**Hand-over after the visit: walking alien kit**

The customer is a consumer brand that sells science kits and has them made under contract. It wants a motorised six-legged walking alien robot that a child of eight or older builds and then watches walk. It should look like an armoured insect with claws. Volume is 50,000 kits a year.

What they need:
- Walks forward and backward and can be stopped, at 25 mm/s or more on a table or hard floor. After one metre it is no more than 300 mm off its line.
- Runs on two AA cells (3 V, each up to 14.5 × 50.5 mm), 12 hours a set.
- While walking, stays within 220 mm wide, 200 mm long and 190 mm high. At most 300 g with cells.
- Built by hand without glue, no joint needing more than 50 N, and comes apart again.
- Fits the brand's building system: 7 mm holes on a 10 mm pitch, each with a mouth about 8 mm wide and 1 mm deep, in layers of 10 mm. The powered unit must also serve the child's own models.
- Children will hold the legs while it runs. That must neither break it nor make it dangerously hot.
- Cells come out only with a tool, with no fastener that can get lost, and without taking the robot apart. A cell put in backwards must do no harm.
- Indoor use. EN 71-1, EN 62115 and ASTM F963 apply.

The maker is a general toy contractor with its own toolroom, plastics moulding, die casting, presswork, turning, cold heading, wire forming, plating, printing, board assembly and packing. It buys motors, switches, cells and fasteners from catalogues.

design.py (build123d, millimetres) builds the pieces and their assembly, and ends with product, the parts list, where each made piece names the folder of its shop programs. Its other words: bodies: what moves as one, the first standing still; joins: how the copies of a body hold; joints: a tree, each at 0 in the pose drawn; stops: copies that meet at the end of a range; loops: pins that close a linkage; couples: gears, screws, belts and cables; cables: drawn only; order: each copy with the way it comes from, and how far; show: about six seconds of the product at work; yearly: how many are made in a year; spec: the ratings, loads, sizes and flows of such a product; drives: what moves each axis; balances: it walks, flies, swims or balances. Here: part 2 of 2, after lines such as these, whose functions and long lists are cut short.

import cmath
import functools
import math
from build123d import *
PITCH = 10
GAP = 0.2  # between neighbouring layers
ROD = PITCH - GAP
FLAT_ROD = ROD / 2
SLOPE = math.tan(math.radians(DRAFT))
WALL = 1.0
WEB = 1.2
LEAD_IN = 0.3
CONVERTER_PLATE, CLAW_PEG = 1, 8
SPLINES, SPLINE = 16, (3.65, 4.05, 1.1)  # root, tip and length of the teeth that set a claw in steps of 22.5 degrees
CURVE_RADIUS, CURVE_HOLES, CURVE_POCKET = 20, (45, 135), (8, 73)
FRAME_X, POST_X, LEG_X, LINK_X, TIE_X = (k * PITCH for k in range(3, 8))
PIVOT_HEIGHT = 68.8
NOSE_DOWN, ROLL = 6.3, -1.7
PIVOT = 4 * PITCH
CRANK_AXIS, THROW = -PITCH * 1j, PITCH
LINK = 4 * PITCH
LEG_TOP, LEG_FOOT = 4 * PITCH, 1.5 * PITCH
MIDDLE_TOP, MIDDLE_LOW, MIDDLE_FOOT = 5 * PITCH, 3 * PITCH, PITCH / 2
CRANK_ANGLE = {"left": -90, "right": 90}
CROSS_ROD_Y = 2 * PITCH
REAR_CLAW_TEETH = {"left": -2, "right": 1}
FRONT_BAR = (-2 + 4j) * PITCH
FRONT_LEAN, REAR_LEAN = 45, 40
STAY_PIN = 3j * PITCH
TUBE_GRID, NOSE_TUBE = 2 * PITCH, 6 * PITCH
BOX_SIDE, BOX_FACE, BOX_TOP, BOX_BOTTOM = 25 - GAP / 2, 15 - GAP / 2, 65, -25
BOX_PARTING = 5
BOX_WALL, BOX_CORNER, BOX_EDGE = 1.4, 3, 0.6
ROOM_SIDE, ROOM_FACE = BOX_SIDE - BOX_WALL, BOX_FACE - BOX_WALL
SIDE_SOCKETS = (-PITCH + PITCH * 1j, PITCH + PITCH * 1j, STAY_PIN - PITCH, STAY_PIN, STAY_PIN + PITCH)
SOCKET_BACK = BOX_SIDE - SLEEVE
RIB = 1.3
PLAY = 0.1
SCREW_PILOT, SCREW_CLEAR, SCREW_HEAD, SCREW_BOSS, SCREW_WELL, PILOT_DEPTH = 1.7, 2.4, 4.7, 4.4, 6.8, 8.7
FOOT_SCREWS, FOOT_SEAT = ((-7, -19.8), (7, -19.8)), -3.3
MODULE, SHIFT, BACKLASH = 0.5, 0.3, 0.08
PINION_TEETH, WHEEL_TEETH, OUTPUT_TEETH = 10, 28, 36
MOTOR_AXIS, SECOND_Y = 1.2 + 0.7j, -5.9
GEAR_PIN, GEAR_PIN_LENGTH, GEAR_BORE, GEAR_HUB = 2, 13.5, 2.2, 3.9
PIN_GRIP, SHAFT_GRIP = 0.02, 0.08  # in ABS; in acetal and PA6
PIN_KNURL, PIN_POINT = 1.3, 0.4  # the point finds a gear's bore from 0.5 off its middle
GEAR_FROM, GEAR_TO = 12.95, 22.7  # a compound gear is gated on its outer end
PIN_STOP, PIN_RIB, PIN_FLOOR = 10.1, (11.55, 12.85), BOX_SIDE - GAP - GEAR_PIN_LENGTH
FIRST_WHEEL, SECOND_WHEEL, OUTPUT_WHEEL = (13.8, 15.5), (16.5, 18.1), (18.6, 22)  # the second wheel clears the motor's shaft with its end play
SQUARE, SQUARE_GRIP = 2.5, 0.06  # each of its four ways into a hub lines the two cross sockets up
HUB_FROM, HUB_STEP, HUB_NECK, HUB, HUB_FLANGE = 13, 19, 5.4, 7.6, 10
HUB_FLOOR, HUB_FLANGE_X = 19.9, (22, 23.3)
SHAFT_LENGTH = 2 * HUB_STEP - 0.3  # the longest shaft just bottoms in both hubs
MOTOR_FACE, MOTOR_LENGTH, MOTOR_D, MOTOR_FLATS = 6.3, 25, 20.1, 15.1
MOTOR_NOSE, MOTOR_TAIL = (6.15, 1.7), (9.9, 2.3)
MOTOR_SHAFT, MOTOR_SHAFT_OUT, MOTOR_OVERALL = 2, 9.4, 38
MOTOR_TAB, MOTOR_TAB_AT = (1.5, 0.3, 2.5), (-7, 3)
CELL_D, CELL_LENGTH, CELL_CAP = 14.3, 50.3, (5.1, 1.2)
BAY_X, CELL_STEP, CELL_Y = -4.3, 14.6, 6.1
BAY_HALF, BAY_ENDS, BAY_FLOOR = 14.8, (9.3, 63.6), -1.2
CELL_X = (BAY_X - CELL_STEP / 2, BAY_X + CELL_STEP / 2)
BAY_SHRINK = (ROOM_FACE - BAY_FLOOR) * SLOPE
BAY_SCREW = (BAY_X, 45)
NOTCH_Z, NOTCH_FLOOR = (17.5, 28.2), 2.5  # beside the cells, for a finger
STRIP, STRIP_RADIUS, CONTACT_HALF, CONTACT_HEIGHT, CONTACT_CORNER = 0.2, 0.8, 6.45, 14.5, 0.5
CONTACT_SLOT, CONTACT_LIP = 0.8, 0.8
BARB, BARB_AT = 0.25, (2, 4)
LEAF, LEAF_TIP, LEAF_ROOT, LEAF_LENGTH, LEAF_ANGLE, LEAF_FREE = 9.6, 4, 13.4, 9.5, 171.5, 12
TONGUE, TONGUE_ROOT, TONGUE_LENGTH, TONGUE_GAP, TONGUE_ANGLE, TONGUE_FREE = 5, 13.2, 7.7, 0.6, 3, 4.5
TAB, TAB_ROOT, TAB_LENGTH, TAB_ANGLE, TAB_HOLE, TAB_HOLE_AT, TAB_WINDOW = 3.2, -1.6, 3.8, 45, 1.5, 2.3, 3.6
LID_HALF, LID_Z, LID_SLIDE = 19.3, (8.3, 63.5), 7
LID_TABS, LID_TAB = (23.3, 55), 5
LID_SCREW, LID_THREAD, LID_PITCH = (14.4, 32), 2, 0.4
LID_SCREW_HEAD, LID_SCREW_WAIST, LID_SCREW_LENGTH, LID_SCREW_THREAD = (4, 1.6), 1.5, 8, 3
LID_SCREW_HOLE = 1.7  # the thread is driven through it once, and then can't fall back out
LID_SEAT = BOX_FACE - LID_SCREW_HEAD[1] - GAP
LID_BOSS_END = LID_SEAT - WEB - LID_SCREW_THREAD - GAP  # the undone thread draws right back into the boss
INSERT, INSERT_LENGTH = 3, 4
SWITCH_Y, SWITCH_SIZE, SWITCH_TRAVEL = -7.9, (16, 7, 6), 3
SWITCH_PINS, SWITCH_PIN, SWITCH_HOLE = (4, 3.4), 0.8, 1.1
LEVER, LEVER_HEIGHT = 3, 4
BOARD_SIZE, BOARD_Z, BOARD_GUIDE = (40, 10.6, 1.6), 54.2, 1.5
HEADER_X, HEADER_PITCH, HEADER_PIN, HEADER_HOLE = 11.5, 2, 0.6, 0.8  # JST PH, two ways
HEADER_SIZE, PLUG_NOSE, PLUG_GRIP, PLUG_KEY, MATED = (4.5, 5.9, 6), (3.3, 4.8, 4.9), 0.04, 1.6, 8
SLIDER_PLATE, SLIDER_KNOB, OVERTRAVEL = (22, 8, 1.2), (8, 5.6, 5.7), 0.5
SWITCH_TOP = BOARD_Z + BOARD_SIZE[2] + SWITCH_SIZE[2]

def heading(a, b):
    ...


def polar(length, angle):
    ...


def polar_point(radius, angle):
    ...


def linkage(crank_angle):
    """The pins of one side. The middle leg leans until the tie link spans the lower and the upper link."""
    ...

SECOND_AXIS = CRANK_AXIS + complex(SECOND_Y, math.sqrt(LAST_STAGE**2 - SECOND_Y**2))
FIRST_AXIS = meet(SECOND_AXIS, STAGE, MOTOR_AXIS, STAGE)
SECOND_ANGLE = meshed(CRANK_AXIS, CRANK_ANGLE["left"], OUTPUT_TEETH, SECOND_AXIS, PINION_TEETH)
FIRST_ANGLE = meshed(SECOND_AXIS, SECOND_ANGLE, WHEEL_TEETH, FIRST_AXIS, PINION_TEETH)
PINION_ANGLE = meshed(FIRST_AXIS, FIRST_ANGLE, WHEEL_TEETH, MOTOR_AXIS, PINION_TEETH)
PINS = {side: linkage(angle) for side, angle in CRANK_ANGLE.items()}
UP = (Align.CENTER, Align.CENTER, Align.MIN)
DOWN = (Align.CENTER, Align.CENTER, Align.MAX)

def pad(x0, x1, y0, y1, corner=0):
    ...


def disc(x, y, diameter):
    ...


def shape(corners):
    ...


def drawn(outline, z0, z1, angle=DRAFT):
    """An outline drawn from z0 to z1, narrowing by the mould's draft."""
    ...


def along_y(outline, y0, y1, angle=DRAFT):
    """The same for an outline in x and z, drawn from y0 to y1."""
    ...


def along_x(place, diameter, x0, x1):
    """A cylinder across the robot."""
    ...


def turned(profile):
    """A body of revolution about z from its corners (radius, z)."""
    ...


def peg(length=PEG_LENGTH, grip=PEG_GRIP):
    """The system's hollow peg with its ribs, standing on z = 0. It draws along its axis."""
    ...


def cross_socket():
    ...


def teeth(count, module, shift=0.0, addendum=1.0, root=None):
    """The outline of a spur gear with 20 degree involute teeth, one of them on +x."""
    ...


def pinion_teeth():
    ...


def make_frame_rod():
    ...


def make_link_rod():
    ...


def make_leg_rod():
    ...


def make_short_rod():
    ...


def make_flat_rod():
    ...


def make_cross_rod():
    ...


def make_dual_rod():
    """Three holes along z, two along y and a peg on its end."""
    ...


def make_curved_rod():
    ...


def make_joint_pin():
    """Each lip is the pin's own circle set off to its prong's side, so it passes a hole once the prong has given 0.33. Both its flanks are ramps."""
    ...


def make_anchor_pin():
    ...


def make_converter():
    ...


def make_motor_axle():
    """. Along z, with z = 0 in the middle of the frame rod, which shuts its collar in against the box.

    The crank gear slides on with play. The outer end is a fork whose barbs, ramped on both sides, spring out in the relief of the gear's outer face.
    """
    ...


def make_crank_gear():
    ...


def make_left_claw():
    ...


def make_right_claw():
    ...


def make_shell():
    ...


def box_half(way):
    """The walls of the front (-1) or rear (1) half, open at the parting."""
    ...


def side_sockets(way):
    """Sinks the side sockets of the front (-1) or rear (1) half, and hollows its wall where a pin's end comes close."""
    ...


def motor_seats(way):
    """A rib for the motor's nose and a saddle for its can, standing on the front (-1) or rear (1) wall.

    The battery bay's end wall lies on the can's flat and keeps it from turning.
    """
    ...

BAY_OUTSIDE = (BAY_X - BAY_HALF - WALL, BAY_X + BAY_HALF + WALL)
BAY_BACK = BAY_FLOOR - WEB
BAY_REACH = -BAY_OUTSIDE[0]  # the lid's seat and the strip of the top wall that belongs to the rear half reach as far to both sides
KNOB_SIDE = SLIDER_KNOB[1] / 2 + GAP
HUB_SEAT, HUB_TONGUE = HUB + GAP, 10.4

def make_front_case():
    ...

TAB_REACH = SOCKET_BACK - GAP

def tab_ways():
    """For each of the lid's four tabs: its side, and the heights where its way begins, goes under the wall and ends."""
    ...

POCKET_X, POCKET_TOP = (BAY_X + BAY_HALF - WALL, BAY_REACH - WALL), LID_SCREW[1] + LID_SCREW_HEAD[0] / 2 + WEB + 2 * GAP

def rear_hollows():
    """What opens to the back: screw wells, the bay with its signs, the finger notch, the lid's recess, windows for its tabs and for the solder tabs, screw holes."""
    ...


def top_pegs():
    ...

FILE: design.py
def make_rear_case():
    floor, inside = ROOM_FACE, ROOM_SIDE + 0.5
    ledge, bay_low = ROOM_FACE - WALL - GAP, BAY_ENDS[0] - WALL
    step, tail = (floor - BOX_PARTING) * SLOPE, MOTOR_FACE - MOTOR_LENGTH - PLAY
    with BuildPart() as part:
        add(box_half(1))
        # battery bay, and the strip of the top wall that closes the front half's notch and the slider's slot
        add(along_y(pad(*BAY_OUTSIDE, bay_low, BOX_TOP - 0.5), floor, BAY_BACK))
        add(along_y(pad(step - BAY_REACH, BAY_REACH - step, BOX_TOP - BOX_WALL, BOX_TOP), BOX_PARTING, SWITCH_Y + KNOB_SIDE))
        with Locations(*top_pegs()):
            add(peg())
        # the lid's seat, the walls of the finger notch and the boss of the lid's insert
        add(along_y(pad(-BAY_REACH, BAY_REACH, LID_Z[0] - LID_SLIDE - WEB, BOX_TOP - 0.5), floor, ledge))
        for top, depth in ((POCKET_TOP, LID_BOSS_END), (NOTCH_Z[1], NOTCH_FLOOR)):
            add(along_y(pad(POCKET_X[0], BAY_REACH, NOTCH_Z[0] - WALL, top + WALL), floor, depth - WALL))
        add(along_y(pad(POCKET_X[0], LID_SCREW[0] + INSERT, NOTCH_Z[1], LID_SCREW[1] + INSERT), LID_BOSS_END, LID_BOSS_END - INSERT_LENGTH - 2 * WALL))
        for side, _, under, end in tab_ways():
            add(along_y(pad(side * (BAY_REACH - 2 * WALL + GAP), side * SOCKET_BACK, under, end), floor, BAY_BACK, 0), mode=Mode.SUBTRACT)
        for way in (1, -1):
            for at in (PITCH, STAY_PIN.imag):
                add(along_y(pad(way * SOCKET_BACK, way * inside, at - 4.9, at + 4.9), floor, BOX_PARTING))
            add(along_y(pad(way * ROOM_SIDE, way * BOX_SIDE, CRANK_AXIS.imag - HUB_TONGUE / 2 + PLAY, CRANK_AXIS.imag + HUB_TONGUE / 2 - PLAY), BOX_PARTING, 0))
        add(along_x(CRANK_AXIS, HUB_SEAT, -BOX_SIDE, BOX_SIDE), mode=Mode.SUBTRACT)
        add(motor_seats(1))
        add(along_y(pad(tail - RIB, tail, MOTOR_AXIS.imag - 3.5, MOTOR_AXIS.imag + 3), floor, MOTOR_AXIS.real + MOTOR_TAIL[0] / 2 + 0.5))
        for at in FOOT_SCREWS:
            add(along_y(disc(*at, SCREW_WELL + GAP), floor, FOOT_SEAT - WALL))
            add(along_y(pad(at[0] - 2, at[0] + 2, BOX_BOTTOM + 1, at[1]), floor, BOX_PARTING))
        for hollow in rear_hollows():
            add(hollow, mode=Mode.SUBTRACT)
        side_sockets(1)
    return part.part


def lid_well():
    """The well for the screw's head, and the hole under it that only the screw's waist passes."""
    return along_y(disc(*LID_SCREW, LID_SCREW_HEAD[0] + 2 * GAP), BOX_FACE, LID_SEAT) + along_y(disc(*LID_SCREW, LID_SCREW_HOLE), LID_SEAT, LID_SEAT - WEB, 0)


def make_battery_lid():
    """. It slides up until its four tabs lie under the rear wall; slid down, it comes out under the rear shell's rod."""
    well, thread_room = LID_SCREW_HEAD[0] + 2 * GAP, LID_THREAD + 2 * GAP
    with BuildPart() as part:
        add(along_y(pad(-LID_HALF, LID_HALF, *LID_Z), ROOM_FACE, BOX_FACE))
        for at in LID_TABS:
            for side in (1, -1):
                low, high = at - LID_TAB / 2, at + LID_TAB / 2
                add(along_y(pad(side * (LID_HALF - WEB), side * LID_HALF, low, high), ROOM_FACE, ROOM_FACE - PLAY, 0))
                add(along_y(pad(side * (LID_HALF - WEB), side * TAB_REACH, low, high), ROOM_FACE - PLAY, ROOM_FACE - PLAY - WEB, 0))
        for k in range(5):
            add(along_y(pad(-PITCH, PITCH, LID_Z[0] + 2 * k + 4, LID_Z[0] + 2 * k + 5), BOX_FACE, BOX_FACE - 0.4), mode=Mode.SUBTRACT)
        add(along_y(disc(*LID_SCREW, well + 2 * WALL), ROOM_FACE, LID_SEAT - WEB))
        add(along_y(disc(*LID_SCREW, thread_room + 2 * WEB), LID_SEAT - WEB, LID_BOSS_END))
        add(along_y(disc(*LID_SCREW, thread_room), LID_BOSS_END, LID_SEAT - WEB), mode=Mode.SUBTRACT)
        add(lid_well(), mode=Mode.SUBTRACT)
    return part.part


def make_slider():
    """. A ribbed knob on a plate that covers its slot."""
    (length, width, thick), (knob, knob_width, height) = SLIDER_PLATE, SLIDER_KNOB
    with BuildPart() as part:
        add(drawn(pad(-length / 2, length / 2, -width / 2, width / 2, 1), 0, thick))
        add(drawn(pad(-knob / 2, knob / 2, -knob_width / 2, knob_width / 2, 0.5), thick, height))
        with Locations((0, 0, height)), GridLocations(2, 0, 3, 1):
            Cylinder(0.4, width, rotation=(90, 0, 0), mode=Mode.SUBTRACT)
        add(drawn(pad(-LEVER / 2 - PLAY, LEVER / 2 + PLAY, -LEVER / 2 - PLAY, LEVER / 2 + PLAY), 0, LEVER_HEIGHT), mode=Mode.SUBTRACT)
    return part.part


# ---------------------------------------------------------------- gear train: z is the distance from the robot's middle

def make_motor_pinion():
    with BuildPart() as part:
        extrude(Plane.XY.offset(GEAR_FROM) * pinion_teeth(), amount=MOTOR_FACE + MOTOR_SHAFT_OUT - GEAR_FROM)
        with Locations(Plane((0, 0, GEAR_FROM), z_dir=(0, 0, -1))):
            CounterSinkHole((MOTOR_SHAFT - SHAFT_GRIP) / 2, MOTOR_SHAFT / 2 + GAP, counter_sink_angle=90)
    return part.part


def compound_gear(wheel, pinion_end):
    with BuildPart() as part:
        extrude(Plane.XY.offset(wheel[0]) * teeth(WHEEL_TEETH, MODULE, -SHIFT), amount=wheel[1] - wheel[0])
        extrude(Plane.XY.offset(wheel[1]) * pinion_teeth(), amount=pinion_end - wheel[1])
        add(drawn(disc(0, 0, GEAR_HUB), wheel[0], GEAR_FROM))
        add(drawn(disc(0, 0, GEAR_HUB), pinion_end, GEAR_TO))
        Hole(GEAR_BORE / 2)
    return part.part


def make_first_gear():
    return compound_gear(FIRST_WHEEL, SECOND_WHEEL[1] + GAP)


def make_second_gear():
    return compound_gear(SECOND_WHEEL, OUTPUT_WHEEL[1])


def square(flats):
    return pad(-flats / 2, flats / 2, -flats / 2, flats / 2)


def make_output_hub(wheel=None):
    """. It takes the square shaft at one end and a cross axle at the other; its flange runs inside the case's wall."""
    with BuildPart() as part:
        add(drawn(disc(0, 0, HUB_NECK), HUB_STEP, HUB_FROM))
        add(drawn(disc(0, 0, HUB), HUB_FLANGE_X[0], HUB_STEP))
        add(drawn(disc(0, 0, HUB_FLANGE), *HUB_FLANGE_X))
        add(drawn(disc(0, 0, HUB), HUB_FLANGE_X[1], BOX_SIDE))
        if wheel:
            extrude(Plane.XY.offset(wheel[0]) * teeth(OUTPUT_TEETH, MODULE, -SHIFT), amount=wheel[1] - wheel[0])
        add(drawn(square(SQUARE - SQUARE_GRIP), HUB_FROM, HUB_STEP, 0), mode=Mode.SUBTRACT)
        add(drawn(cross_socket(), HUB_FLOOR, BOX_SIDE, 0), mode=Mode.SUBTRACT)
        add(drawn(square(SQUARE + LEAD_IN), HUB_FROM, HUB_FROM + 0.5, 30), mode=Mode.SUBTRACT)
    return part.part


def make_output_gear():
    return make_output_hub(OUTPUT_WHEEL)


def make_gear_pin():
    """. It bottoms in its rib, and a knurl on its outer end holds it in the wall."""
    with BuildPart() as part:
        Cylinder(GEAR_PIN / 2, GEAR_PIN_LENGTH, align=UP)
        chamfer(part.edges().sort_by(Axis.Z)[0], PIN_POINT)
    return part.part


def make_output_shaft():
    with BuildPart() as part:
        extrude(square(SQUARE), amount=SHAFT_LENGTH / 2, both=True)
    return part.part


# ---------------------------------------------------------------- contacts and board

def flap(root, y, way, angle, width, leg):
    """Strip that leaves a contact's plate at x = root, toward +x (1) or -x (-1), bends up by angle and runs on as leg."""
    outer = STRIP_RADIUS + STRIP
    with BuildPart() as part:
        revolve(Plane.YZ * pad(-width / 2, width / 2, 0, STRIP), Axis((0, 0, outer), (0, -1, 0)), angle)
        with Locations(Pos(Z=outer) * Rot(Y=-angle) * Pos(Z=-outer)):
            add(drawn(leg, 0, STRIP, 0))
    return part.part.moved(Location((root, y, 0), 90 - 90 * way))


LEAF_RELIEF, TONGUE_RELIEF = LEAF_ROOT - TONGUE_GAP, TONGUE_ROOT + TONGUE_GAP / 2
TONGUE_WINDOW = TONGUE_LENGTH + math.radians(TONGUE_ANGLE) * (STRIP_RADIUS + STRIP / 2) + TONGUE_GAP


def contact(plus=None, minus=None):
    """A plate on z = 0 with x up from the bay's floor; barbs bite into its slot. plus, minus: the y of its tongue and of its leaf.

    With one of the two it has a solder tab, which stands up clear of the shelf over the motor.
    """
    bridge = None not in (plus, minus)
    half = CONTACT_HALF + bridge * CELL_STEP / 2
    with BuildPart() as part:
        with BuildSketch():
            add(pad(0, CONTACT_HEIGHT, -half, half, CONTACT_CORNER))
            for edge in (1, -1):
                add(shape([(BARB_AT[0], edge * half), (BARB_AT[1], edge * half), (BARB_AT[1], edge * (half + BARB))][::edge]))
            if bridge:
                add(disc(CONTACT_HEIGHT / 2, 0, TAB_HOLE), mode=Mode.SUBTRACT)
            else:
                add(pad(TAB_ROOT, 1, -TAB / 2, TAB / 2))
            if plus is not None:
                add(pad(TONGUE_ROOT - TONGUE_WINDOW, TONGUE_RELIEF, plus - TONGUE / 2 - TONGUE_GAP, plus + TONGUE / 2 + TONGUE_GAP), mode=Mode.SUBTRACT)
                add(pad(TONGUE_ROOT, TONGUE_RELIEF, plus - TONGUE / 2, plus + TONGUE / 2))
            if minus is not None:
                add(pad(LEAF_RELIEF, CONTACT_HEIGHT, minus - LEAF / 2 - TONGUE_GAP, minus + LEAF / 2 + TONGUE_GAP), mode=Mode.SUBTRACT)
                add(pad(LEAF_RELIEF, LEAF_ROOT, minus - LEAF / 2, minus + LEAF / 2))
        extrude(amount=STRIP)
        if plus is not None:
            add(flap(TONGUE_ROOT, plus, -1, TONGUE_ANGLE, TONGUE, pad(0, TONGUE_LENGTH, -TONGUE / 2, TONGUE / 2)))
        if minus is not None:
            add(flap(LEAF_ROOT, minus, 1, LEAF_ANGLE, LEAF, shape([(0, -LEAF / 2), (LEAF_LENGTH, -LEAF_TIP / 2), (LEAF_LENGTH, LEAF_TIP / 2), (0, LEAF / 2)])))
        if not bridge:
            add(flap(TAB_ROOT, 0, -1, TAB_ANGLE, TAB, pad(0, TAB_LENGTH, -TAB / 2, TAB / 2) - disc(TAB_HOLE_AT, 0, TAB_HOLE)))
    return part.part


def make_terminal_contact():
    return contact(minus=0)


def make_plus_contact():
    return contact(plus=0)


def make_bridge_contact():
    return contact(-CELL_STEP / 2, CELL_STEP / 2)


def make_switch_board():
    with BuildPart() as part:
        with BuildSketch():
            Rectangle(*BOARD_SIZE[:2])
            with GridLocations(*SWITCH_PINS, 3, 2):
                Circle(SWITCH_HOLE / 2, mode=Mode.SUBTRACT)
            with GridLocations(2 * HEADER_X, HEADER_PITCH, 2, 2):
                Circle(HEADER_HOLE / 2, mode=Mode.SUBTRACT)
        extrude(amount=BOARD_SIZE[2])
    return part.part


# ---------------------------------------------------------------- bought parts

def make_motor():
    """The can, with its front face on z = 0."""
    with BuildPart() as part:
        with BuildSketch():
            Circle(MOTOR_D / 2)
            Rectangle(MOTOR_D, MOTOR_FLATS, mode=Mode.INTERSECT)
        extrude(amount=-MOTOR_LENGTH)
        Cylinder(MOTOR_NOSE[0] / 2, MOTOR_NOSE[1], align=UP)
        with Locations((0, 0, -MOTOR_LENGTH)):
            Cylinder(MOTOR_TAIL[0] / 2, MOTOR_TAIL[1], align=DOWN)
            with Locations((MOTOR_TAB_AT[0], 0)), GridLocations(0, 2 * MOTOR_TAB_AT[1], 1, 2):
                Box(*MOTOR_TAB, align=DOWN)
        Hole(MOTOR_SHAFT / 2 + 0.02)
    return part.part


def make_motor_rotor():
    with BuildPart() as part:
        with Locations((0, 0, MOTOR_SHAFT_OUT)):
            Cylinder(MOTOR_SHAFT / 2, MOTOR_OVERALL, align=DOWN)
        chamfer(part.edges().sort_by(Axis.Z)[-1], GAP)
    return part.part


def make_switch():
    with BuildPart() as part:
        Box(*SWITCH_SIZE, align=UP)
        with Locations((0, 0, SWITCH_SIZE[2])):
            Box(LEVER + 2 * SWITCH_TRAVEL, LEVER + PLAY, LEVER, align=DOWN, mode=Mode.SUBTRACT)
        with GridLocations(*SWITCH_PINS, 3, 2):
            Cylinder(SWITCH_PIN / 2, BOARD_SIZE[2] + 1.4, align=DOWN)
    return part.part


def make_switch_lever():
    with BuildPart() as part:
        with Locations((0, 0, SWITCH_SIZE[2] - LEVER)):
            Box(LEVER, LEVER, LEVER + LEVER_HEIGHT, align=UP)
    return part.part


def make_header():
    """A shrouded socket with a slot for its plug's key, standing on the board at z = 0."""
    with BuildPart() as part:
        Box(*HEADER_SIZE, align=UP)
        with Locations((0, 0, HEADER_SIZE[2])):
            Box(*PLUG_NOSE, align=DOWN, mode=Mode.SUBTRACT)
            Box(HEADER_SIZE[0], PLUG_KEY + GAP, PLUG_NOSE[2], align=(Align.MIN, Align.CENTER, Align.MAX), mode=Mode.SUBTRACT)
        with GridLocations(0, HEADER_PITCH, 1, 2):
            Cylinder(HEADER_PIN / 2, BOARD_SIZE[2] + 1.8, align=DOWN)
    return part.part


def make_plug():
    """In the coordinates of its header."""
    width, length, height = HEADER_SIZE
    with BuildPart() as part:
        with Locations((0, 0, height)):
            Box(width, length, MATED - height, align=UP)
            Box(PLUG_NOSE[0] + PLUG_GRIP, PLUG_NOSE[1] + PLUG_GRIP, PLUG_NOSE[2] - PLAY, align=DOWN)
            Box(width / 2, PLUG_KEY, PLUG_NOSE[2] - WALL, align=(Align.MIN, Align.CENTER, Align.MAX))
        with Locations((0, 0, MATED)), GridLocations(0, HEADER_PITCH, 1, 2):
            Hole(0.6, MATED - height)
    return part.part


def make_lid_screw():
    """Captive pan-head screw M2 x 8: its shank is waisted above the thread."""
    (head, height), r, waist, tip = LID_SCREW_HEAD, LID_THREAD / 2, LID_SCREW_WAIST / 2, -LID_SCREW_LENGTH
    with BuildPart() as part:
        add(turned([(0, tip), (waist, tip), (r, tip + r - waist), (r, tip + LID_SCREW_THREAD), (waist, tip + LID_SCREW_THREAD), (waist, 0),
                    (head / 2, 0), (head / 2, height / 2), (0.3 * head, height), (0, height)]))
        with Locations((0, 0, height)), PolarLocations(0, 2, angular_range=180):
            Box(head / 2, 0.5, WALL, align=DOWN, mode=Mode.SUBTRACT)
    return part.part


def make_insert():
    """Heat-set insert M2 x 4."""
    return turned([(LID_THREAD / 2, 0), (INSERT / 2, 0), (INSERT / 2, -INSERT_LENGTH), (LID_THREAD / 2, -INSERT_LENGTH)])


def make_cell():
    """IEC LR6, minus end on z = 0."""
    r, top = CELL_D / 2, CELL_LENGTH - CELL_CAP[1]
    return turned([(0, 0), (r - 0.4, 0), (r, 0.5), (r, top - 0.5), (r - 0.4, top), (CELL_CAP[0] / 2, top), (CELL_CAP[0] / 2, CELL_LENGTH), (0, CELL_LENGTH)])


def make_screw():
    """Pan-head tapping screw 2.2 x 9.5."""
    return turned([(0, -9.5), (0.2, -9.5), (1.1, -7.74), (1.1, 0), (2.1, 0), (2.1, 1.06), (1.4, 1.83), (0, 1.83)])


# ---------------------------------------------------------------- placing

FRAME = Pos(Z=PIVOT_HEIGHT) * Rot(NOSE_DOWN, ROLL, 0)
SIDES = {"left": FRAME, "right": FRAME * Rot(Z=180)}  # the right side is the left one turned end for end


def flat_on(x, place, angle=0.0, side="left"):
    """A piece with its z across the robot and its x at an angle in the side view."""
    way = polar(1, angle)
    return SIDES[side] * Location(Plane((x, place.real, place.imag), x_dir=(0, way.real, way.imag), z_dir=(1, 0, 0)))


def spanning(x, a, b, side, middle=LINK / 2):
    """A rod from pin a toward pin b, whose middle lies this far from a."""
    return flat_on(x, a + polar(middle, heading(a, b)), heading(a, b), side)


def upright(x, place, angle):
    """A piece with its x across the robot and its z at an angle in the side view."""
    way = polar(1, angle)
    return FRAME * Location(Plane((x, place.real, place.imag), x_dir=(1, 0, 0), z_dir=(0, way.real, way.imag)))


def leg(side, which):
    """The pivot, the top pin, the foot's distance and the outer layer of a side's leading, middle or trailing leg."""
    pins = PINS[side]
    return {"lead": (-PIVOT + 0j, pins["lead"], LEG_FOOT, LEG_X), "middle": (pins["crank"], pins["top"], MIDDLE_FOOT, LINK_X), "trail": (PIVOT + 0j, pins["trail"], LEG_FOOT, LEG_X)}[which]


def converter_place(side, which):
    pivot, top, foot, layer = leg(side, which)
    return spanning(layer + ROD / 2, pivot, top, side, -foot)


def claw_place(side, which):
    rear = which == ("trail" if side == "left" else "lead")
    turn = rear * REAR_CLAW_TEETH[side] * 360 / SPLINES
    return converter_place(side, which) * Rot(Z=turn) * Location(Plane((0, 0, CONVERTER_PLATE), x_dir=(0, 0, 1), z_dir=(0, 1, 0)))


def stay(distance):
    """A place along the rear shell's dual rods, from their pins in the box."""
    return STAY_PIN + polar(distance, 90 - REAR_LEAN)


CONTACT_Z = (BAY_ENDS[0] + BAY_SHRINK, BAY_ENDS[1] - BAY_SHRINK)
CAP_SEAT = CONTACT_SLOT + CONTACT_LIP - CELL_CAP[1]  # a cell lies on its shoulders
CURVE_CENTRE = FRONT_BAR - PITCH - CURVE_RADIUS
LEGS = [(side, which) for side in SIDES for which in ("lead", "middle", "trail")]
LEFT_CLAWS = [("left", "lead"), ("left", "middle"), ("right", "lead")]
RIGHT_CLAWS = [place for place in LEGS if place not in LEFT_CLAWS]
JOINT_PINS = (("lead pivot", POST_X), ("trail pivot", POST_X), ("crank", POST_X), ("lead", LEG_X), ("waist", LEG_X), ("top", LEG_X), ("trail", LEG_X), ("tie_low", LINK_X), ("tie_high", LINK_X))


def pin_place(side, name):
    return {"lead pivot": -PIVOT + 0j, "trail pivot": PIVOT + 0j}.get(name) or PINS[side][name]


if __name__ == "__main__":
    frame_rod, link_rod, leg_rod, short_rod = make_frame_rod(), make_link_rod(), make_leg_rod(), make_short_rod()
    cross_rod, dual_rod, shell, converter = make_cross_rod(), make_dual_rod(), make_shell(), make_converter()
    left_claw, right_claw, joint_pin, anchor_pin = make_left_claw(), make_right_claw(), make_joint_pin(), make_anchor_pin()
    crank_gear, motor_axle, cell = make_crank_gear(), make_motor_axle(), make_cell()
    gear_pin, screw, header, plug = make_gear_pin(), make_screw(), make_header(), make_plug()
    half = PITCH / 2
    bay_low, bay_high = CONTACT_Z
    header_places = [FRAME * Pos(x, SWITCH_Y, BOARD_Z) * Rot(Y=180) for x in (HEADER_X, -HEADER_X)]
    switch_place = FRAME * Pos(0, SWITCH_Y, BOARD_Z + BOARD_SIZE[2])
    screw_seats = [*((x, FOOT_SEAT, z) for x, z in FOOT_SCREWS), (BAY_SCREW[0], BAY_FLOOR, BAY_SCREW[1])]
    front_shell = upright(0, CURVE_CENTRE + polar(2 * CURVE_RADIUS, FRONT_LEAN), 90 + FRONT_LEAN) * Rot(Z=180)
    rear_shell = upright(0, stay(4 * PITCH), 90 - REAR_LEAN) * Pos(Y=-TUBE_GRID)

    assembly = Compound(children=[
        FRAME * make_front_case(),  # Front case-1
        FRAME * make_rear_case(),  # Rear case-1
        FRAME * make_battery_lid(),  # Battery lid-1
        *[upright(x, complex(y, z), 0) * screw for x, y, z in screw_seats],  # Screw
        upright(LID_SCREW[0], complex(LID_SEAT, LID_SCREW[1]), 0) * make_lid_screw(),  # Lid screw-1
        upright(LID_SCREW[0], complex(LID_BOSS_END, LID_SCREW[1]), 0) * make_insert(),  # Insert-1
        flat_on(MOTOR_FACE, MOTOR_AXIS) * make_motor(),  # Motor-1
        flat_on(MOTOR_FACE, MOTOR_AXIS) * make_motor_rotor(),  # Motor rotor-1
        flat_on(0, MOTOR_AXIS, PINION_ANGLE) * make_motor_pinion(),  # Motor pinion-1
        flat_on(0, FIRST_AXIS, FIRST_ANGLE) * make_first_gear(),  # First gear-1
        flat_on(0, SECOND_AXIS, SECOND_ANGLE) * make_second_gear(),  # Second gear-1
        *[flat_on(PIN_FLOOR, axis) * gear_pin for axis in (FIRST_AXIS, SECOND_AXIS)],  # Gear pin
        flat_on(0, CRANK_AXIS, CRANK_ANGLE["left"]) * make_output_gear(),  # Output gear-1
        flat_on(0, CRANK_AXIS, CRANK_ANGLE["right"], "right") * make_output_hub(),  # Output hub-1
        flat_on(0, CRANK_AXIS, CRANK_ANGLE["left"]) * make_output_shaft(),  # Output shaft-1
        FRAME * Pos(0, SWITCH_Y, BOARD_Z) * make_switch_board(),  # Switch board-1
        switch_place * make_switch(),  # Switch-1
        switch_place * make_switch_lever(),  # Switch lever-1
        FRAME * Pos(0, SWITCH_Y, SWITCH_TOP + PLAY) * make_slider(),  # Slider-1
        *[place * header for place in header_places],  # Header
        *[place * plug for place in header_places],  # Plug
        FRAME * Pos(CELL_X[0], BAY_FLOOR, bay_low) * Rot(Z=90) * make_terminal_contact(),  # Terminal contact-1
        FRAME * Pos(CELL_X[1], BAY_FLOOR, bay_low) * Rot(Z=90) * make_plus_contact(),  # Plus contact-1
        FRAME * Pos(BAY_X, BAY_FLOOR, bay_high) * Rot(Z=90) * Rot(X=180) * make_bridge_contact(),  # Bridge contact-1
        *[FRAME * Pos(x, CELL_Y, z) * Rot(X=turn) * Pos(Z=-CELL_LENGTH - CAP_SEAT) * cell for x, z, turn in zip(CELL_X, (bay_high, bay_low), (0, 180))],  # Cell
        *[flat_on(FRAME_X, z * 1j, 0, side) * frame_rod for side in SIDES for z in (PITCH, -PITCH)],  # Frame rod
        *[upright(0, CRANK_AXIS + y, 90) * cross_rod for y in (-CROSS_ROD_Y, CROSS_ROD_Y)],  # Cross rod
        *[flat_on(POST_X, y + 0j, 90, side) * short_rod for side in SIDES for y in (-PIVOT, PIVOT)],  # Short rod
        *[spanning(LINK_X, *leg(side, "middle")[:2], side, 0) * short_rod for side in SIDES],  # Short rod
        *[flat_on(FRAME_X, CRANK_AXIS, CRANK_ANGLE[side], side) * motor_axle for side in SIDES],  # Motor axle
        *[flat_on(POST_X, CRANK_AXIS, CRANK_ANGLE[side], side) * crank_gear for side in SIDES],  # Crank gear
        *[spanning(LEG_X, leg(side, which)[1], leg(side, which)[0], side, 3 * PITCH) * leg_rod for side, which in LEGS],  # Leg rod
        *[converter_place(*place) * converter for place in LEGS],  # Converter
        *[claw_place(*place) * left_claw for place in LEFT_CLAWS],  # Left claw
        *[claw_place(*place) * right_claw for place in RIGHT_CLAWS],  # Right claw
        *[spanning(x, PINS[side][a], PINS[side][b], side) * link_rod for side in SIDES for x, a, b in ((LINK_X, "lead", "waist"), (LINK_X, "top", "trail"), (TIE_X, "tie_low", "tie_high"))],  # Link rod
        upright(0, FRONT_BAR, 180) * link_rod,  # Link rod
        *[flat_on(x + half, pin_place(side, name), 0, side) * joint_pin for side in SIDES for name, x in JOINT_PINS],  # Joint pin
        flat_on(0, CURVE_CENTRE, 180 + FRONT_LEAN) * make_curved_rod(),  # Curved rod-1
        *[flat_on(x, stay(PITCH), 90 - REAR_LEAN) * Rot(X=90) * dual_rod for x in (FRAME_X, -FRAME_X)],  # Dual rod
        upright(0, stay(3.5 * PITCH - GAP / 2 + FLAT_ROD / 2), 90 - REAR_LEAN) * make_flat_rod(),  # Flat rod-1
        *[place * shell for place in (front_shell, rear_shell)],  # Shell

        *[flat_on(FRAME_X - half, place, 0, side) * anchor_pin for side in SIDES for place in (*SIDE_SOCKETS[:2], STAY_PIN, CRANK_AXIS - CROSS_ROD_Y, CRANK_AXIS + CROSS_ROD_Y)],  # Anchor pin
        *[flat_on(FRAME_X + half, complex(y, z), 0, side) * anchor_pin for side in SIDES for y in (-PIVOT, PIVOT) for z in (PITCH, -PITCH)],  # Anchor pin
        *[spanning(LEG_X + half, *leg(side, "middle")[:2], side, hole) * anchor_pin for side in SIDES for hole in (PITCH, -PITCH)],  # Anchor pin
        *[upright(x, FRONT_BAR + y, 0) * anchor_pin for x, y in ((2 * PITCH, half), (-2 * PITCH, half), (0, -half))],  # Anchor pin
        *[rear_shell * Pos(x, TUBE_GRID, -GAP / 2) * anchor_pin for x in (TUBE_GRID, -TUBE_GRID)],  # Anchor pin
    ])


# ---------------------------------------------------------------- product

GREEN, BLACK, GREY, SMOKE, WHITE = "#22d81e plastic", "#1c1c1e plastic", "#77787c plastic", "#232326 smoked plastic", "#ecebe4 plastic"
POM, SPRING_STRIP = "acetal (POM)", ("stainless spring steel 301", "nickel")
MADE = {
    "Front case": ("ABS", SMOKE), "Rear case": ("ABS", SMOKE), "Battery lid": ("ABS", SMOKE), "Slider": ("ABS", BLACK),
    "Motor pinion": (POM, WHITE), "First gear": ("PA6", WHITE), "Second gear": (POM, WHITE), "Output gear": ("PA6", WHITE), "Output hub": ("PA6", WHITE),
    "Output shaft": ("free-cutting steel 11SMnPb30", "zinc steel"), "Gear pin": ("cold-heading steel C10C", "nickel"), "Switch board": ("FR4", "green"),
    "Terminal contact": SPRING_STRIP, "Plus contact": SPRING_STRIP, "Bridge contact": SPRING_STRIP,
    "Frame rod": ("ABS", BLACK), "Link rod": ("ABS", BLACK), "Cross rod": ("ABS", BLACK), "Dual rod": ("ABS", BLACK),
    "Leg rod": ("ABS", GREEN), "Short rod": ("ABS", GREEN), "Flat rod": ("ABS", GREEN), "Curved rod": ("ABS", GREEN),
    "Shell": ("ABS", GREEN), "Left claw": ("ABS", GREEN), "Right claw": ("ABS", GREEN), "Converter": ("ABS", "#55565c plastic"),
    "Crank gear": (POM, GREY), "Motor axle": (POM, BLACK), "Joint pin": (POM, "#d8232a plastic"), "Anchor pin": (POM, "#1565b0 plastic"),
}
MOTOR = "brushed DC motor, 130 size, slow winding of 5.8 ohm, knurled shaft, 3 V, 3500 rpm, 0.52 A and 3.6 mN m at stall"
SWITCH = "slide switch, two poles, on-off-on with detent, 6 V 2 A"
pieces = {name: {"folder": name.lower().replace(" ", "_"), "material": material, "finish": finish} for name, (material, finish) in MADE.items()}
pieces["Joint pin"]["flexible"] = True  # its slit ends, 0.85 thick, spring together to let the lips through a hole
for name in ("Terminal contact", "Plus contact", "Bridge contact"):
    pieces[name]["flexible"] = True
pieces |= {
    "Motor": {"bought": MOTOR, "material": "steel", "finish": "zinc steel", "grams": 16},
    "Motor rotor": {"bought": MOTOR, "material": "steel", "finish": "steel", "grams": 0.8},
    "Switch": {"bought": SWITCH, "material": "steel", "finish": "zinc steel", "grams": 1.3},
    "Switch lever": {"bought": SWITCH, "material": "PA6", "finish": BLACK, "grams": 0.1},
    "Cell": {"bought": "CELL AA", "grams": 23},
    "Screw": {"bought": "TAPPING 2.2x9.5"},
    "Lid screw": {"bought": "captive pan-head screw M2 x 8, waisted shank, cross recess", "material": "steel", "finish": "zinc steel", "grams": 0.25,
                  "threads": [{"male": True, "d": LID_THREAD, "pitch": LID_PITCH, "from": [0, 0, LID_SCREW_THREAD - LID_SCREW_LENGTH], "to": [0, 0, -LID_SCREW_LENGTH]}]},
    "Insert": {"bought": "INSERT M2x4"},
    "Header": {"bought": "keyed board socket JST B2B-PH-K, two ways, 2 A", "material": "PA6", "finish": WHITE, "grams": 0.1},
    "Plug": {"bought": "keyed plug JST PHR-2 with crimped leads, 2 A", "material": "PA6", "finish": WHITE, "grams": 0.1},
}


def at(x, place, side="left"):
    return list((SIDES[side] * Pos(x, place.real, place.imag)).position)


def toward(way):
    """A direction of the robot's frame, as it stands on the floor."""
    return list((FRAME * Pos(*way)).position - FRAME.position)


ACROSS = toward((1, 0, 0))


def copies(name, *numbers):
    return [f"{name}-{n}" for n in numbers]


def hinge(name, on, moves, point, **more):
    return {"name": name, "type": "hinge", "on": on, "moves": moves, "at": point, "axis": ACROSS, **more}


def swing(side, bar, carrier=None):
    """The range through which a turn of the crank rocks a bar of the linkage against the one that carries it."""
    def angle(pins):
        lines = {"lead": pins["lead"] + PIVOT, "trail": pins["trail"] - PIVOT, "lower": pins["waist"] - pins["lead"],
                 "upper": pins["top"] - pins["trail"], "tie": pins["tie_high"] - pins["tie_low"], None: 1}
        return lines[bar] / lines[carrier]
    angles = [math.degrees(cmath.phase(angle(linkage(a)) / angle(PINS[side]))) * (1 if side == "left" else -1) for a in range(360)]
    return {"range": [math.floor(10 * min(angles)) / 10, math.ceil(10 * max(angles)) / 10]}


def put(names, way, travel=30):
    return {"put": names if isinstance(names, list) else [names], "from": toward(way), "travel": travel}


def aside(name, first, *steps):
    return {"group": name, "steps": [{"put": first if isinstance(first, list) else [first]}, *steps]}


def wire(colour, start, way, *points):
    """A 26 AWG lead from a solder tab to its plug, which it enters from below."""
    places = [Vector(start), *map(Vector, points)]
    ways = [way, *(tuple((b - a).normalized()) for a, b in zip(places, places[2:])), ABOVE]
    return {"d": 1, "finish": f"{colour} plastic", "through": [["frame", at(p.X, complex(p.Y, p.Z)), toward(way)] for p, way in zip(places, ways)]}


LEFT, RIGHT, FRONT, BACK, ABOVE, BELOW = [1, 0, 0], [-1, 0, 0], [0, -1, 0], [0, 1, 0], [0, 0, 1], [0, 0, -1]
bodies = {
    "frame": [],
    "crank": ["Output gear-1", "Output hub-1", "Output shaft-1", *copies("Motor axle", 1, 2), *copies("Crank gear", 1, 2)],
    "second gear": ["Second gear-1"], "first gear": ["First gear-1"], "rotor": ["Motor rotor-1", "Motor pinion-1"],
    "slider": ["Slider-1", "Switch lever-1"],
}
joints = [
    hinge("crank", "frame", "crank", at(0, CRANK_AXIS)),
    hinge("second gear", "frame", "second gear", at(SECOND_WHEEL[1], SECOND_AXIS)),
    hinge("first gear", "frame", "first gear", at(FIRST_WHEEL[1], FIRST_AXIS)),
    hinge("rotor", "frame", "rotor", at(0, MOTOR_AXIS)),
    {"name": "switch", "type": "slide", "on": "frame", "moves": "slider", "at": at(0, complex(SWITCH_Y, SWITCH_TOP)), "axis": ACROSS,
     "range": [-SWITCH_TRAVEL, SWITCH_TRAVEL], "holds_by": ["Switch lever-1", "Switch-1"]},
]
joins = [
    ["Motor pinion-1", "Motor rotor-1", "press"], ["Output gear-1", "Output shaft-1", "press"], ["Output hub-1", "Output shaft-1", "press"],
    ["Gear pin-1", "Front case-1", "press"], ["Gear pin-2", "Front case-1", "press"], ["Switch-1", "Switch board-1", "solder"],
    ["Header-1", "Switch board-1", "solder"], ["Header-2", "Switch board-1", "solder"], ["Plug-1", "Header-1", "press"], ["Plug-2", "Header-2", "press"],
    ["Insert-1", "Rear case-1", "press"],
    ["Curved rod-1", "Shell-1", "press"], ["Dual rod-1", "Flat rod-1", "press"], ["Dual rod-2", "Flat rod-1", "press"],
]
anchored = {23: ("Front case-1", "Link rod-7"), 24: ("Front case-1", "Link rod-7"), 25: ("Link rod-7", "Curved rod-1"), 26: ("Flat rod-1", "Shell-2"), 27: ("Flat rod-1", "Shell-2")}
CLAWS = {place: f"{name}-{k + 1}" for name, places in (("Left claw", LEFT_CLAWS), ("Right claw", RIGHT_CLAWS)) for k, place in enumerate(places)}
loops, side_steps = [], []

for s, side in enumerate(SIDES):
    out, pins = (LEFT, RIGHT)[s], PINS[side]
    names = dict(zip(("lead", "middle", "trail"), (f"{side} {end} leg" for end in (("front", "middle", "rear"), ("rear", "middle", "front"))[s])))
    lower, upper, tie = (f"{side} {link} link" for link in ("lower", "upper", "tie"))
    upper_rod, lower_rod = copies("Frame rod", 2 * s + 1, 2 * s + 2)
    posts, spacer = copies("Short rod", 2 * s + 1, 2 * s + 2), f"Short rod-{5 + s}"
    links = copies("Link rod", *range(3 * s + 1, 3 * s + 4))
    pin = dict(zip((name for name, _ in JOINT_PINS), copies("Joint pin", *range(9 * s + 1, 9 * s + 10))))
    rods = dict(zip(names, copies("Leg rod", *range(3 * s + 1, 3 * s + 4))))
    axle, gear, spacer_pins = f"Motor axle-{s + 1}", f"Crank gear-{s + 1}", copies("Anchor pin", 19 + 2 * s, 20 + 2 * s)
    cases, cross_rods = ("Front case-1", "Rear case-1")[::out[0]], copies("Cross rod", 1, 2)[::out[0]]

    anchored |= dict(enumerate([*((case, upper_rod) for case in cases), ("Front case-1", f"Dual rod-{s + 1}"), *((name, lower_rod) for name in cross_rods)], 5 * s + 1))
    anchored |= dict(enumerate([(post, frame) for post in posts for frame in (upper_rod, lower_rod)], 4 * s + 11))
    anchored |= dict(enumerate([(rods["middle"], spacer)] * 2, 2 * s + 19))
    joins += [[axle, gear, "snap"]]
    joins += [[pin[name], host, "snap"] for name, host in zip(pin, (*posts, gear, rods["lead"], rods["middle"], rods["middle"], rods["trail"], *links[:2]))]
    guests = {"lead pivot": rods["lead"], "trail pivot": rods["trail"], "crank": rods["middle"], "lead": links[0], "trail": links[1], "tie_low": links[2]}
    joins += [[pin[name], guest, "snap"] for name, guest in guests.items()]
    side_steps += [put(gear, out), put([pin["lead pivot"], pin["trail pivot"], pin["crank"]], out)]

    bodies["crank"].append(pin["crank"])
    for k, (which, own_pins) in enumerate((("lead", [pin["lead"]]), ("middle", [pin["waist"], pin["top"]]), ("trail", [pin["trail"]]))):
        converter_copy, claw, middle = f"Converter-{3 * s + k + 1}", CLAWS[side, which], which == "middle"
        bodies[names[which]] = [rods[which], converter_copy, claw, *own_pins, *([spacer, *spacer_pins] if middle else [])]
        joins += [[converter_copy, spacer if middle else rods[which], "press"], [claw, converter_copy, "press"]]
        joints.append(hinge(names[which], "crank" if middle else "frame", names[which], at(LEG_X, leg(side, which)[0], side), **({} if middle else swing(side, which))))
        side_steps += [aside(names[which], rods[which], *([put(spacer_pins, out), put(spacer, out)] if middle else []), put(converter_copy, out), put(claw, out)),
                       put("@" + names[which], out, 50), put(own_pins, out)]
    bodies |= {lower: [links[0], pin["tie_low"]], upper: [links[1], pin["tie_high"]], tie: [links[2]]}
    joints += [hinge(lower, names["lead"], lower, at(LINK_X, pins["lead"], side), **swing(side, "lower", "lead")),
               hinge(upper, names["trail"], upper, at(LINK_X, pins["trail"], side), **swing(side, "upper", "trail")),
               hinge(tie, lower, tie, at(TIE_X, pins["tie_low"], side), **swing(side, "tie", "lower"))]
    loops += [{"between": pair, "at": at(x, pins[name], side), "axis": ACROSS}
              for pair, x, name in (([lower, names["middle"]], LINK_X, "waist"), ([upper, names["middle"]], LINK_X, "top"), ([tie, upper], TIE_X, "tie_high"))]
    side_steps += [put(links[:2], out), put([pin["tie_low"], pin["tie_high"]], out), put(links[2], out)]

joins += [[f"Anchor pin-{n}", host, "press"] for n, hosts in anchored.items() for host in hosts]
FRONT_UP, REAR_UP = (list((0, *polar_point(1, angle)[:2])) for angle in (90 + FRONT_LEAN, 90 - REAR_LEAN))
LID_LIFT = BOX_FACE - LID_BOSS_END + GAP


def moves(name, *path, **more):
    return {"put": [name], "path": [toward(move) for move in path], **more}


def cell_step(name, pivot, tilt, *path):
    """A cell goes in top first, under the rear shell's rod, and its lower end swings home."""
    return moves(name, *path, turn={"at": at(0, pivot), "axis": ACROSS, "angle": tilt})


# The motor gets its leads on the bench, and the two terminals theirs while the rear half lies open. That half then lies beside
# the front one, on the slack of its leads, while they are plugged in. Cells and lid go in last, as they do at every change.
order = [
    {"put": ["Front case-1"]},
    put("Second gear-1", BACK), put("Gear pin-2", LEFT), put("First gear-1", BACK), put("Gear pin-1", LEFT),
    aside("motor", ["Motor-1", "Motor rotor-1"], put("Motor pinion-1", LEFT)), put("@motor", BACK),
    aside("output", "Output shaft-1", put("Output gear-1", LEFT), put("Output hub-1", RIGHT)), put("@output", BACK),
    aside("switch", "Switch board-1", put(["Switch-1", "Switch lever-1"], ABOVE), put(copies("Header", 1, 2), BELOW), put("Slider-1", ABOVE)), put("@switch", BACK),
    *(moves(name, (0, 0, -PLUG_NOSE[2] - WALL), (0, 30, 0)) for name in copies("Plug", 2, 1)),
    aside("rear case", "Rear case-1", put("Insert-1", BACK), put(["Terminal contact-1", "Plus contact-1", "Bridge contact-1"], BACK)), put("@rear case", BACK),
    put(copies("Screw", 1, 2, 3), BACK),
    put(copies("Anchor pin", 1, 2), LEFT), put(copies("Anchor pin", 6, 7), RIGHT), put("Frame rod-1", LEFT), put("Frame rod-3", RIGHT),
    aside("lower frame", "Frame rod-2", put(copies("Anchor pin", 4, 5), RIGHT), put(copies("Cross rod", 1, 2), RIGHT), put(copies("Anchor pin", 9, 10), RIGHT)),
    put("Motor axle-1", LEFT), put("Motor axle-2", RIGHT), put("@lower frame", LEFT, 70), put("Frame rod-4", RIGHT),
    put(copies("Anchor pin", 11, 12, 13, 14), LEFT), put(copies("Short rod", 1, 2), LEFT),
    put(copies("Anchor pin", 15, 16, 17, 18), RIGHT), put(copies("Short rod", 3, 4), RIGHT),
    put("Anchor pin-3", LEFT), put("Dual rod-1", LEFT), put("Anchor pin-8", RIGHT), put("Dual rod-2", RIGHT),
    *side_steps,
    put(copies("Anchor pin", 23, 24), FRONT), put("Link rod-7", FRONT), put("Anchor pin-25", FRONT), put("Curved rod-1", FRONT), put("Shell-1", FRONT_UP),
    put("Flat rod-1", REAR_UP), put(copies("Anchor pin", 26, 27), REAR_UP), put("Shell-2", REAR_UP),
    cell_step("Cell-1", 13 + 70j, 20, (0, 30, -30)), cell_step("Cell-2", 2 + 80j, 11, (0, 5.5, -9.5), (0, 36, -30)),
    moves("Battery lid-1", (0, 0, -LID_SLIDE), (0, LID_LIFT, 0), (0, 15, -15), (0, 0, -40), (0, 50, 0)), put("Lid screw-1", BACK, 70),
]

# One rail: 3 V from two AA cells in series, 0.13 A walking and 0.44 A at stall. The red and black leads bring it from the
# terminals to a keyed plug (2 A) on the switch board, where it passes a resettable fuse (holds 0.25 A, trips at 0.5 A) and the
# reversing switch, whose middle position is the stop. The yellow and blue leads go on from a second plug to the motor, with
# 100 nF across them. The winding limits a stall to 1.1 W, and the can to 70 C, even if the fuse doesn't trip.
# There is no controller or sensor. The cells' leads have 44 mm of slack, in a loop above the shelf.
PLUG_Y, PLUG_Z = (SWITCH_Y + HEADER_PITCH / 2, SWITCH_Y - HEADER_PITCH / 2), BOARD_Z - MATED
TAB_EYE = complex(BAY_FLOOR + TAB_ROOT, CONTACT_Z[0] + STRIP + STRIP_RADIUS) + complex(TAB_HOLE_AT, STRIP_RADIUS) * polar(1, 180 - TAB_ANGLE)
LUG_X, LUG_Y = MOTOR_FACE - MOTOR_LENGTH - MOTOR_TAB[2] + 0.8, MOTOR_AXIS.real + MOTOR_TAB_AT[0]
LUG_Z = (MOTOR_AXIS.imag + MOTOR_TAB_AT[1], MOTOR_AXIS.imag - MOTOR_TAB_AT[1])
cables = [
    wire("red", (CELL_X[1], TAB_EYE.real, TAB_EYE.imag), (0, -0.3, 1), (5, -5, 26), (-2, -5, 33), (-9, -6, 26), (-2, -7, 19), (8, -7.5, 28), (HEADER_X, PLUG_Y[0], PLUG_Z)),
    wire("black", (CELL_X[0], TAB_EYE.real, TAB_EYE.imag), (0, -0.3, 1), (-4, -11, 17.5), (5, -12, 25), (-2, -12, 33), (-9, -11, 27), (-2, -9.5, 21), (8, -9.5, 30), (HEADER_X, PLUG_Y[1], PLUG_Z)),
    wire("yellow", (LUG_X, LUG_Y, LUG_Z[0]), (0, 0.5, 0.9), (-19, -4.5, 10.5), (-14.5, -5, 24), (-12, -6.5, 38), (-HEADER_X, PLUG_Y[0], PLUG_Z)),
    wire("blue", (LUG_X, LUG_Y, LUG_Z[1]), (-0.6, 0, 0.8), (-22.3, -4.2, 6), (-22, -3.8, 14), (-17.2, -6.5, 25), (-12.5, -8.5, 36), (-HEADER_X, PLUG_Y[1], PLUG_Z)),
]

product = {
    "name": "Alien Insectoid-Bot",
    "yearly": 50000,
    "pieces": pieces,
    "bodies": bodies,
    "joins": joins,
    "joints": joints,
    "loops": loops,
    "stops": [{"joint": "switch", "at": way * SWITCH_TRAVEL, "between": ["Switch lever-1", "Switch-1"]} for way in (1, -1)],
    "couples": [
        {"follows": "second gear", "drive": "crank", "ratio": -OUTPUT_TEETH / PINION_TEETH, "between": ["Second gear-1", "Output gear-1"]},
        {"follows": "first gear", "drive": "second gear", "ratio": -WHEEL_TEETH / PINION_TEETH, "between": ["First gear-1", "Second gear-1"]},
        {"follows": "rotor", "drive": "first gear", "ratio": -WHEEL_TEETH / PINION_TEETH, "between": ["Motor pinion-1", "First gear-1"]},
    ],
    # Through 28.2 to 1 and three meshes of 90 % the cranks get 155 mN m for each ampere over the idle 0.04, and idle at 122 rpm.
    # Rated is at the fuse's holding current, peak at stall behind cells and fuse. Walking takes 13 mN m on average and 25 at most.
    "drives": [{"joint": "crank", "by": ["Motor-1", "Motor rotor-1"], "rated": 0.032, "peak": 0.062, "speed": 730}],
    "balances": True,
    "cables": cables,
    "order": order,
    # It walks about 22 mm a turn at 96 rpm
    "show": [{"move": {"switch": SWITCH_TRAVEL}, "seconds": 0.4}, {"move": {"crank": 2880}, "seconds": 5, "steady": True}, {"move": {"switch": 0}, "seconds": 0.4}],
    "spec": {"grams": 270, "volts": 3, "run_hours": 12},
}
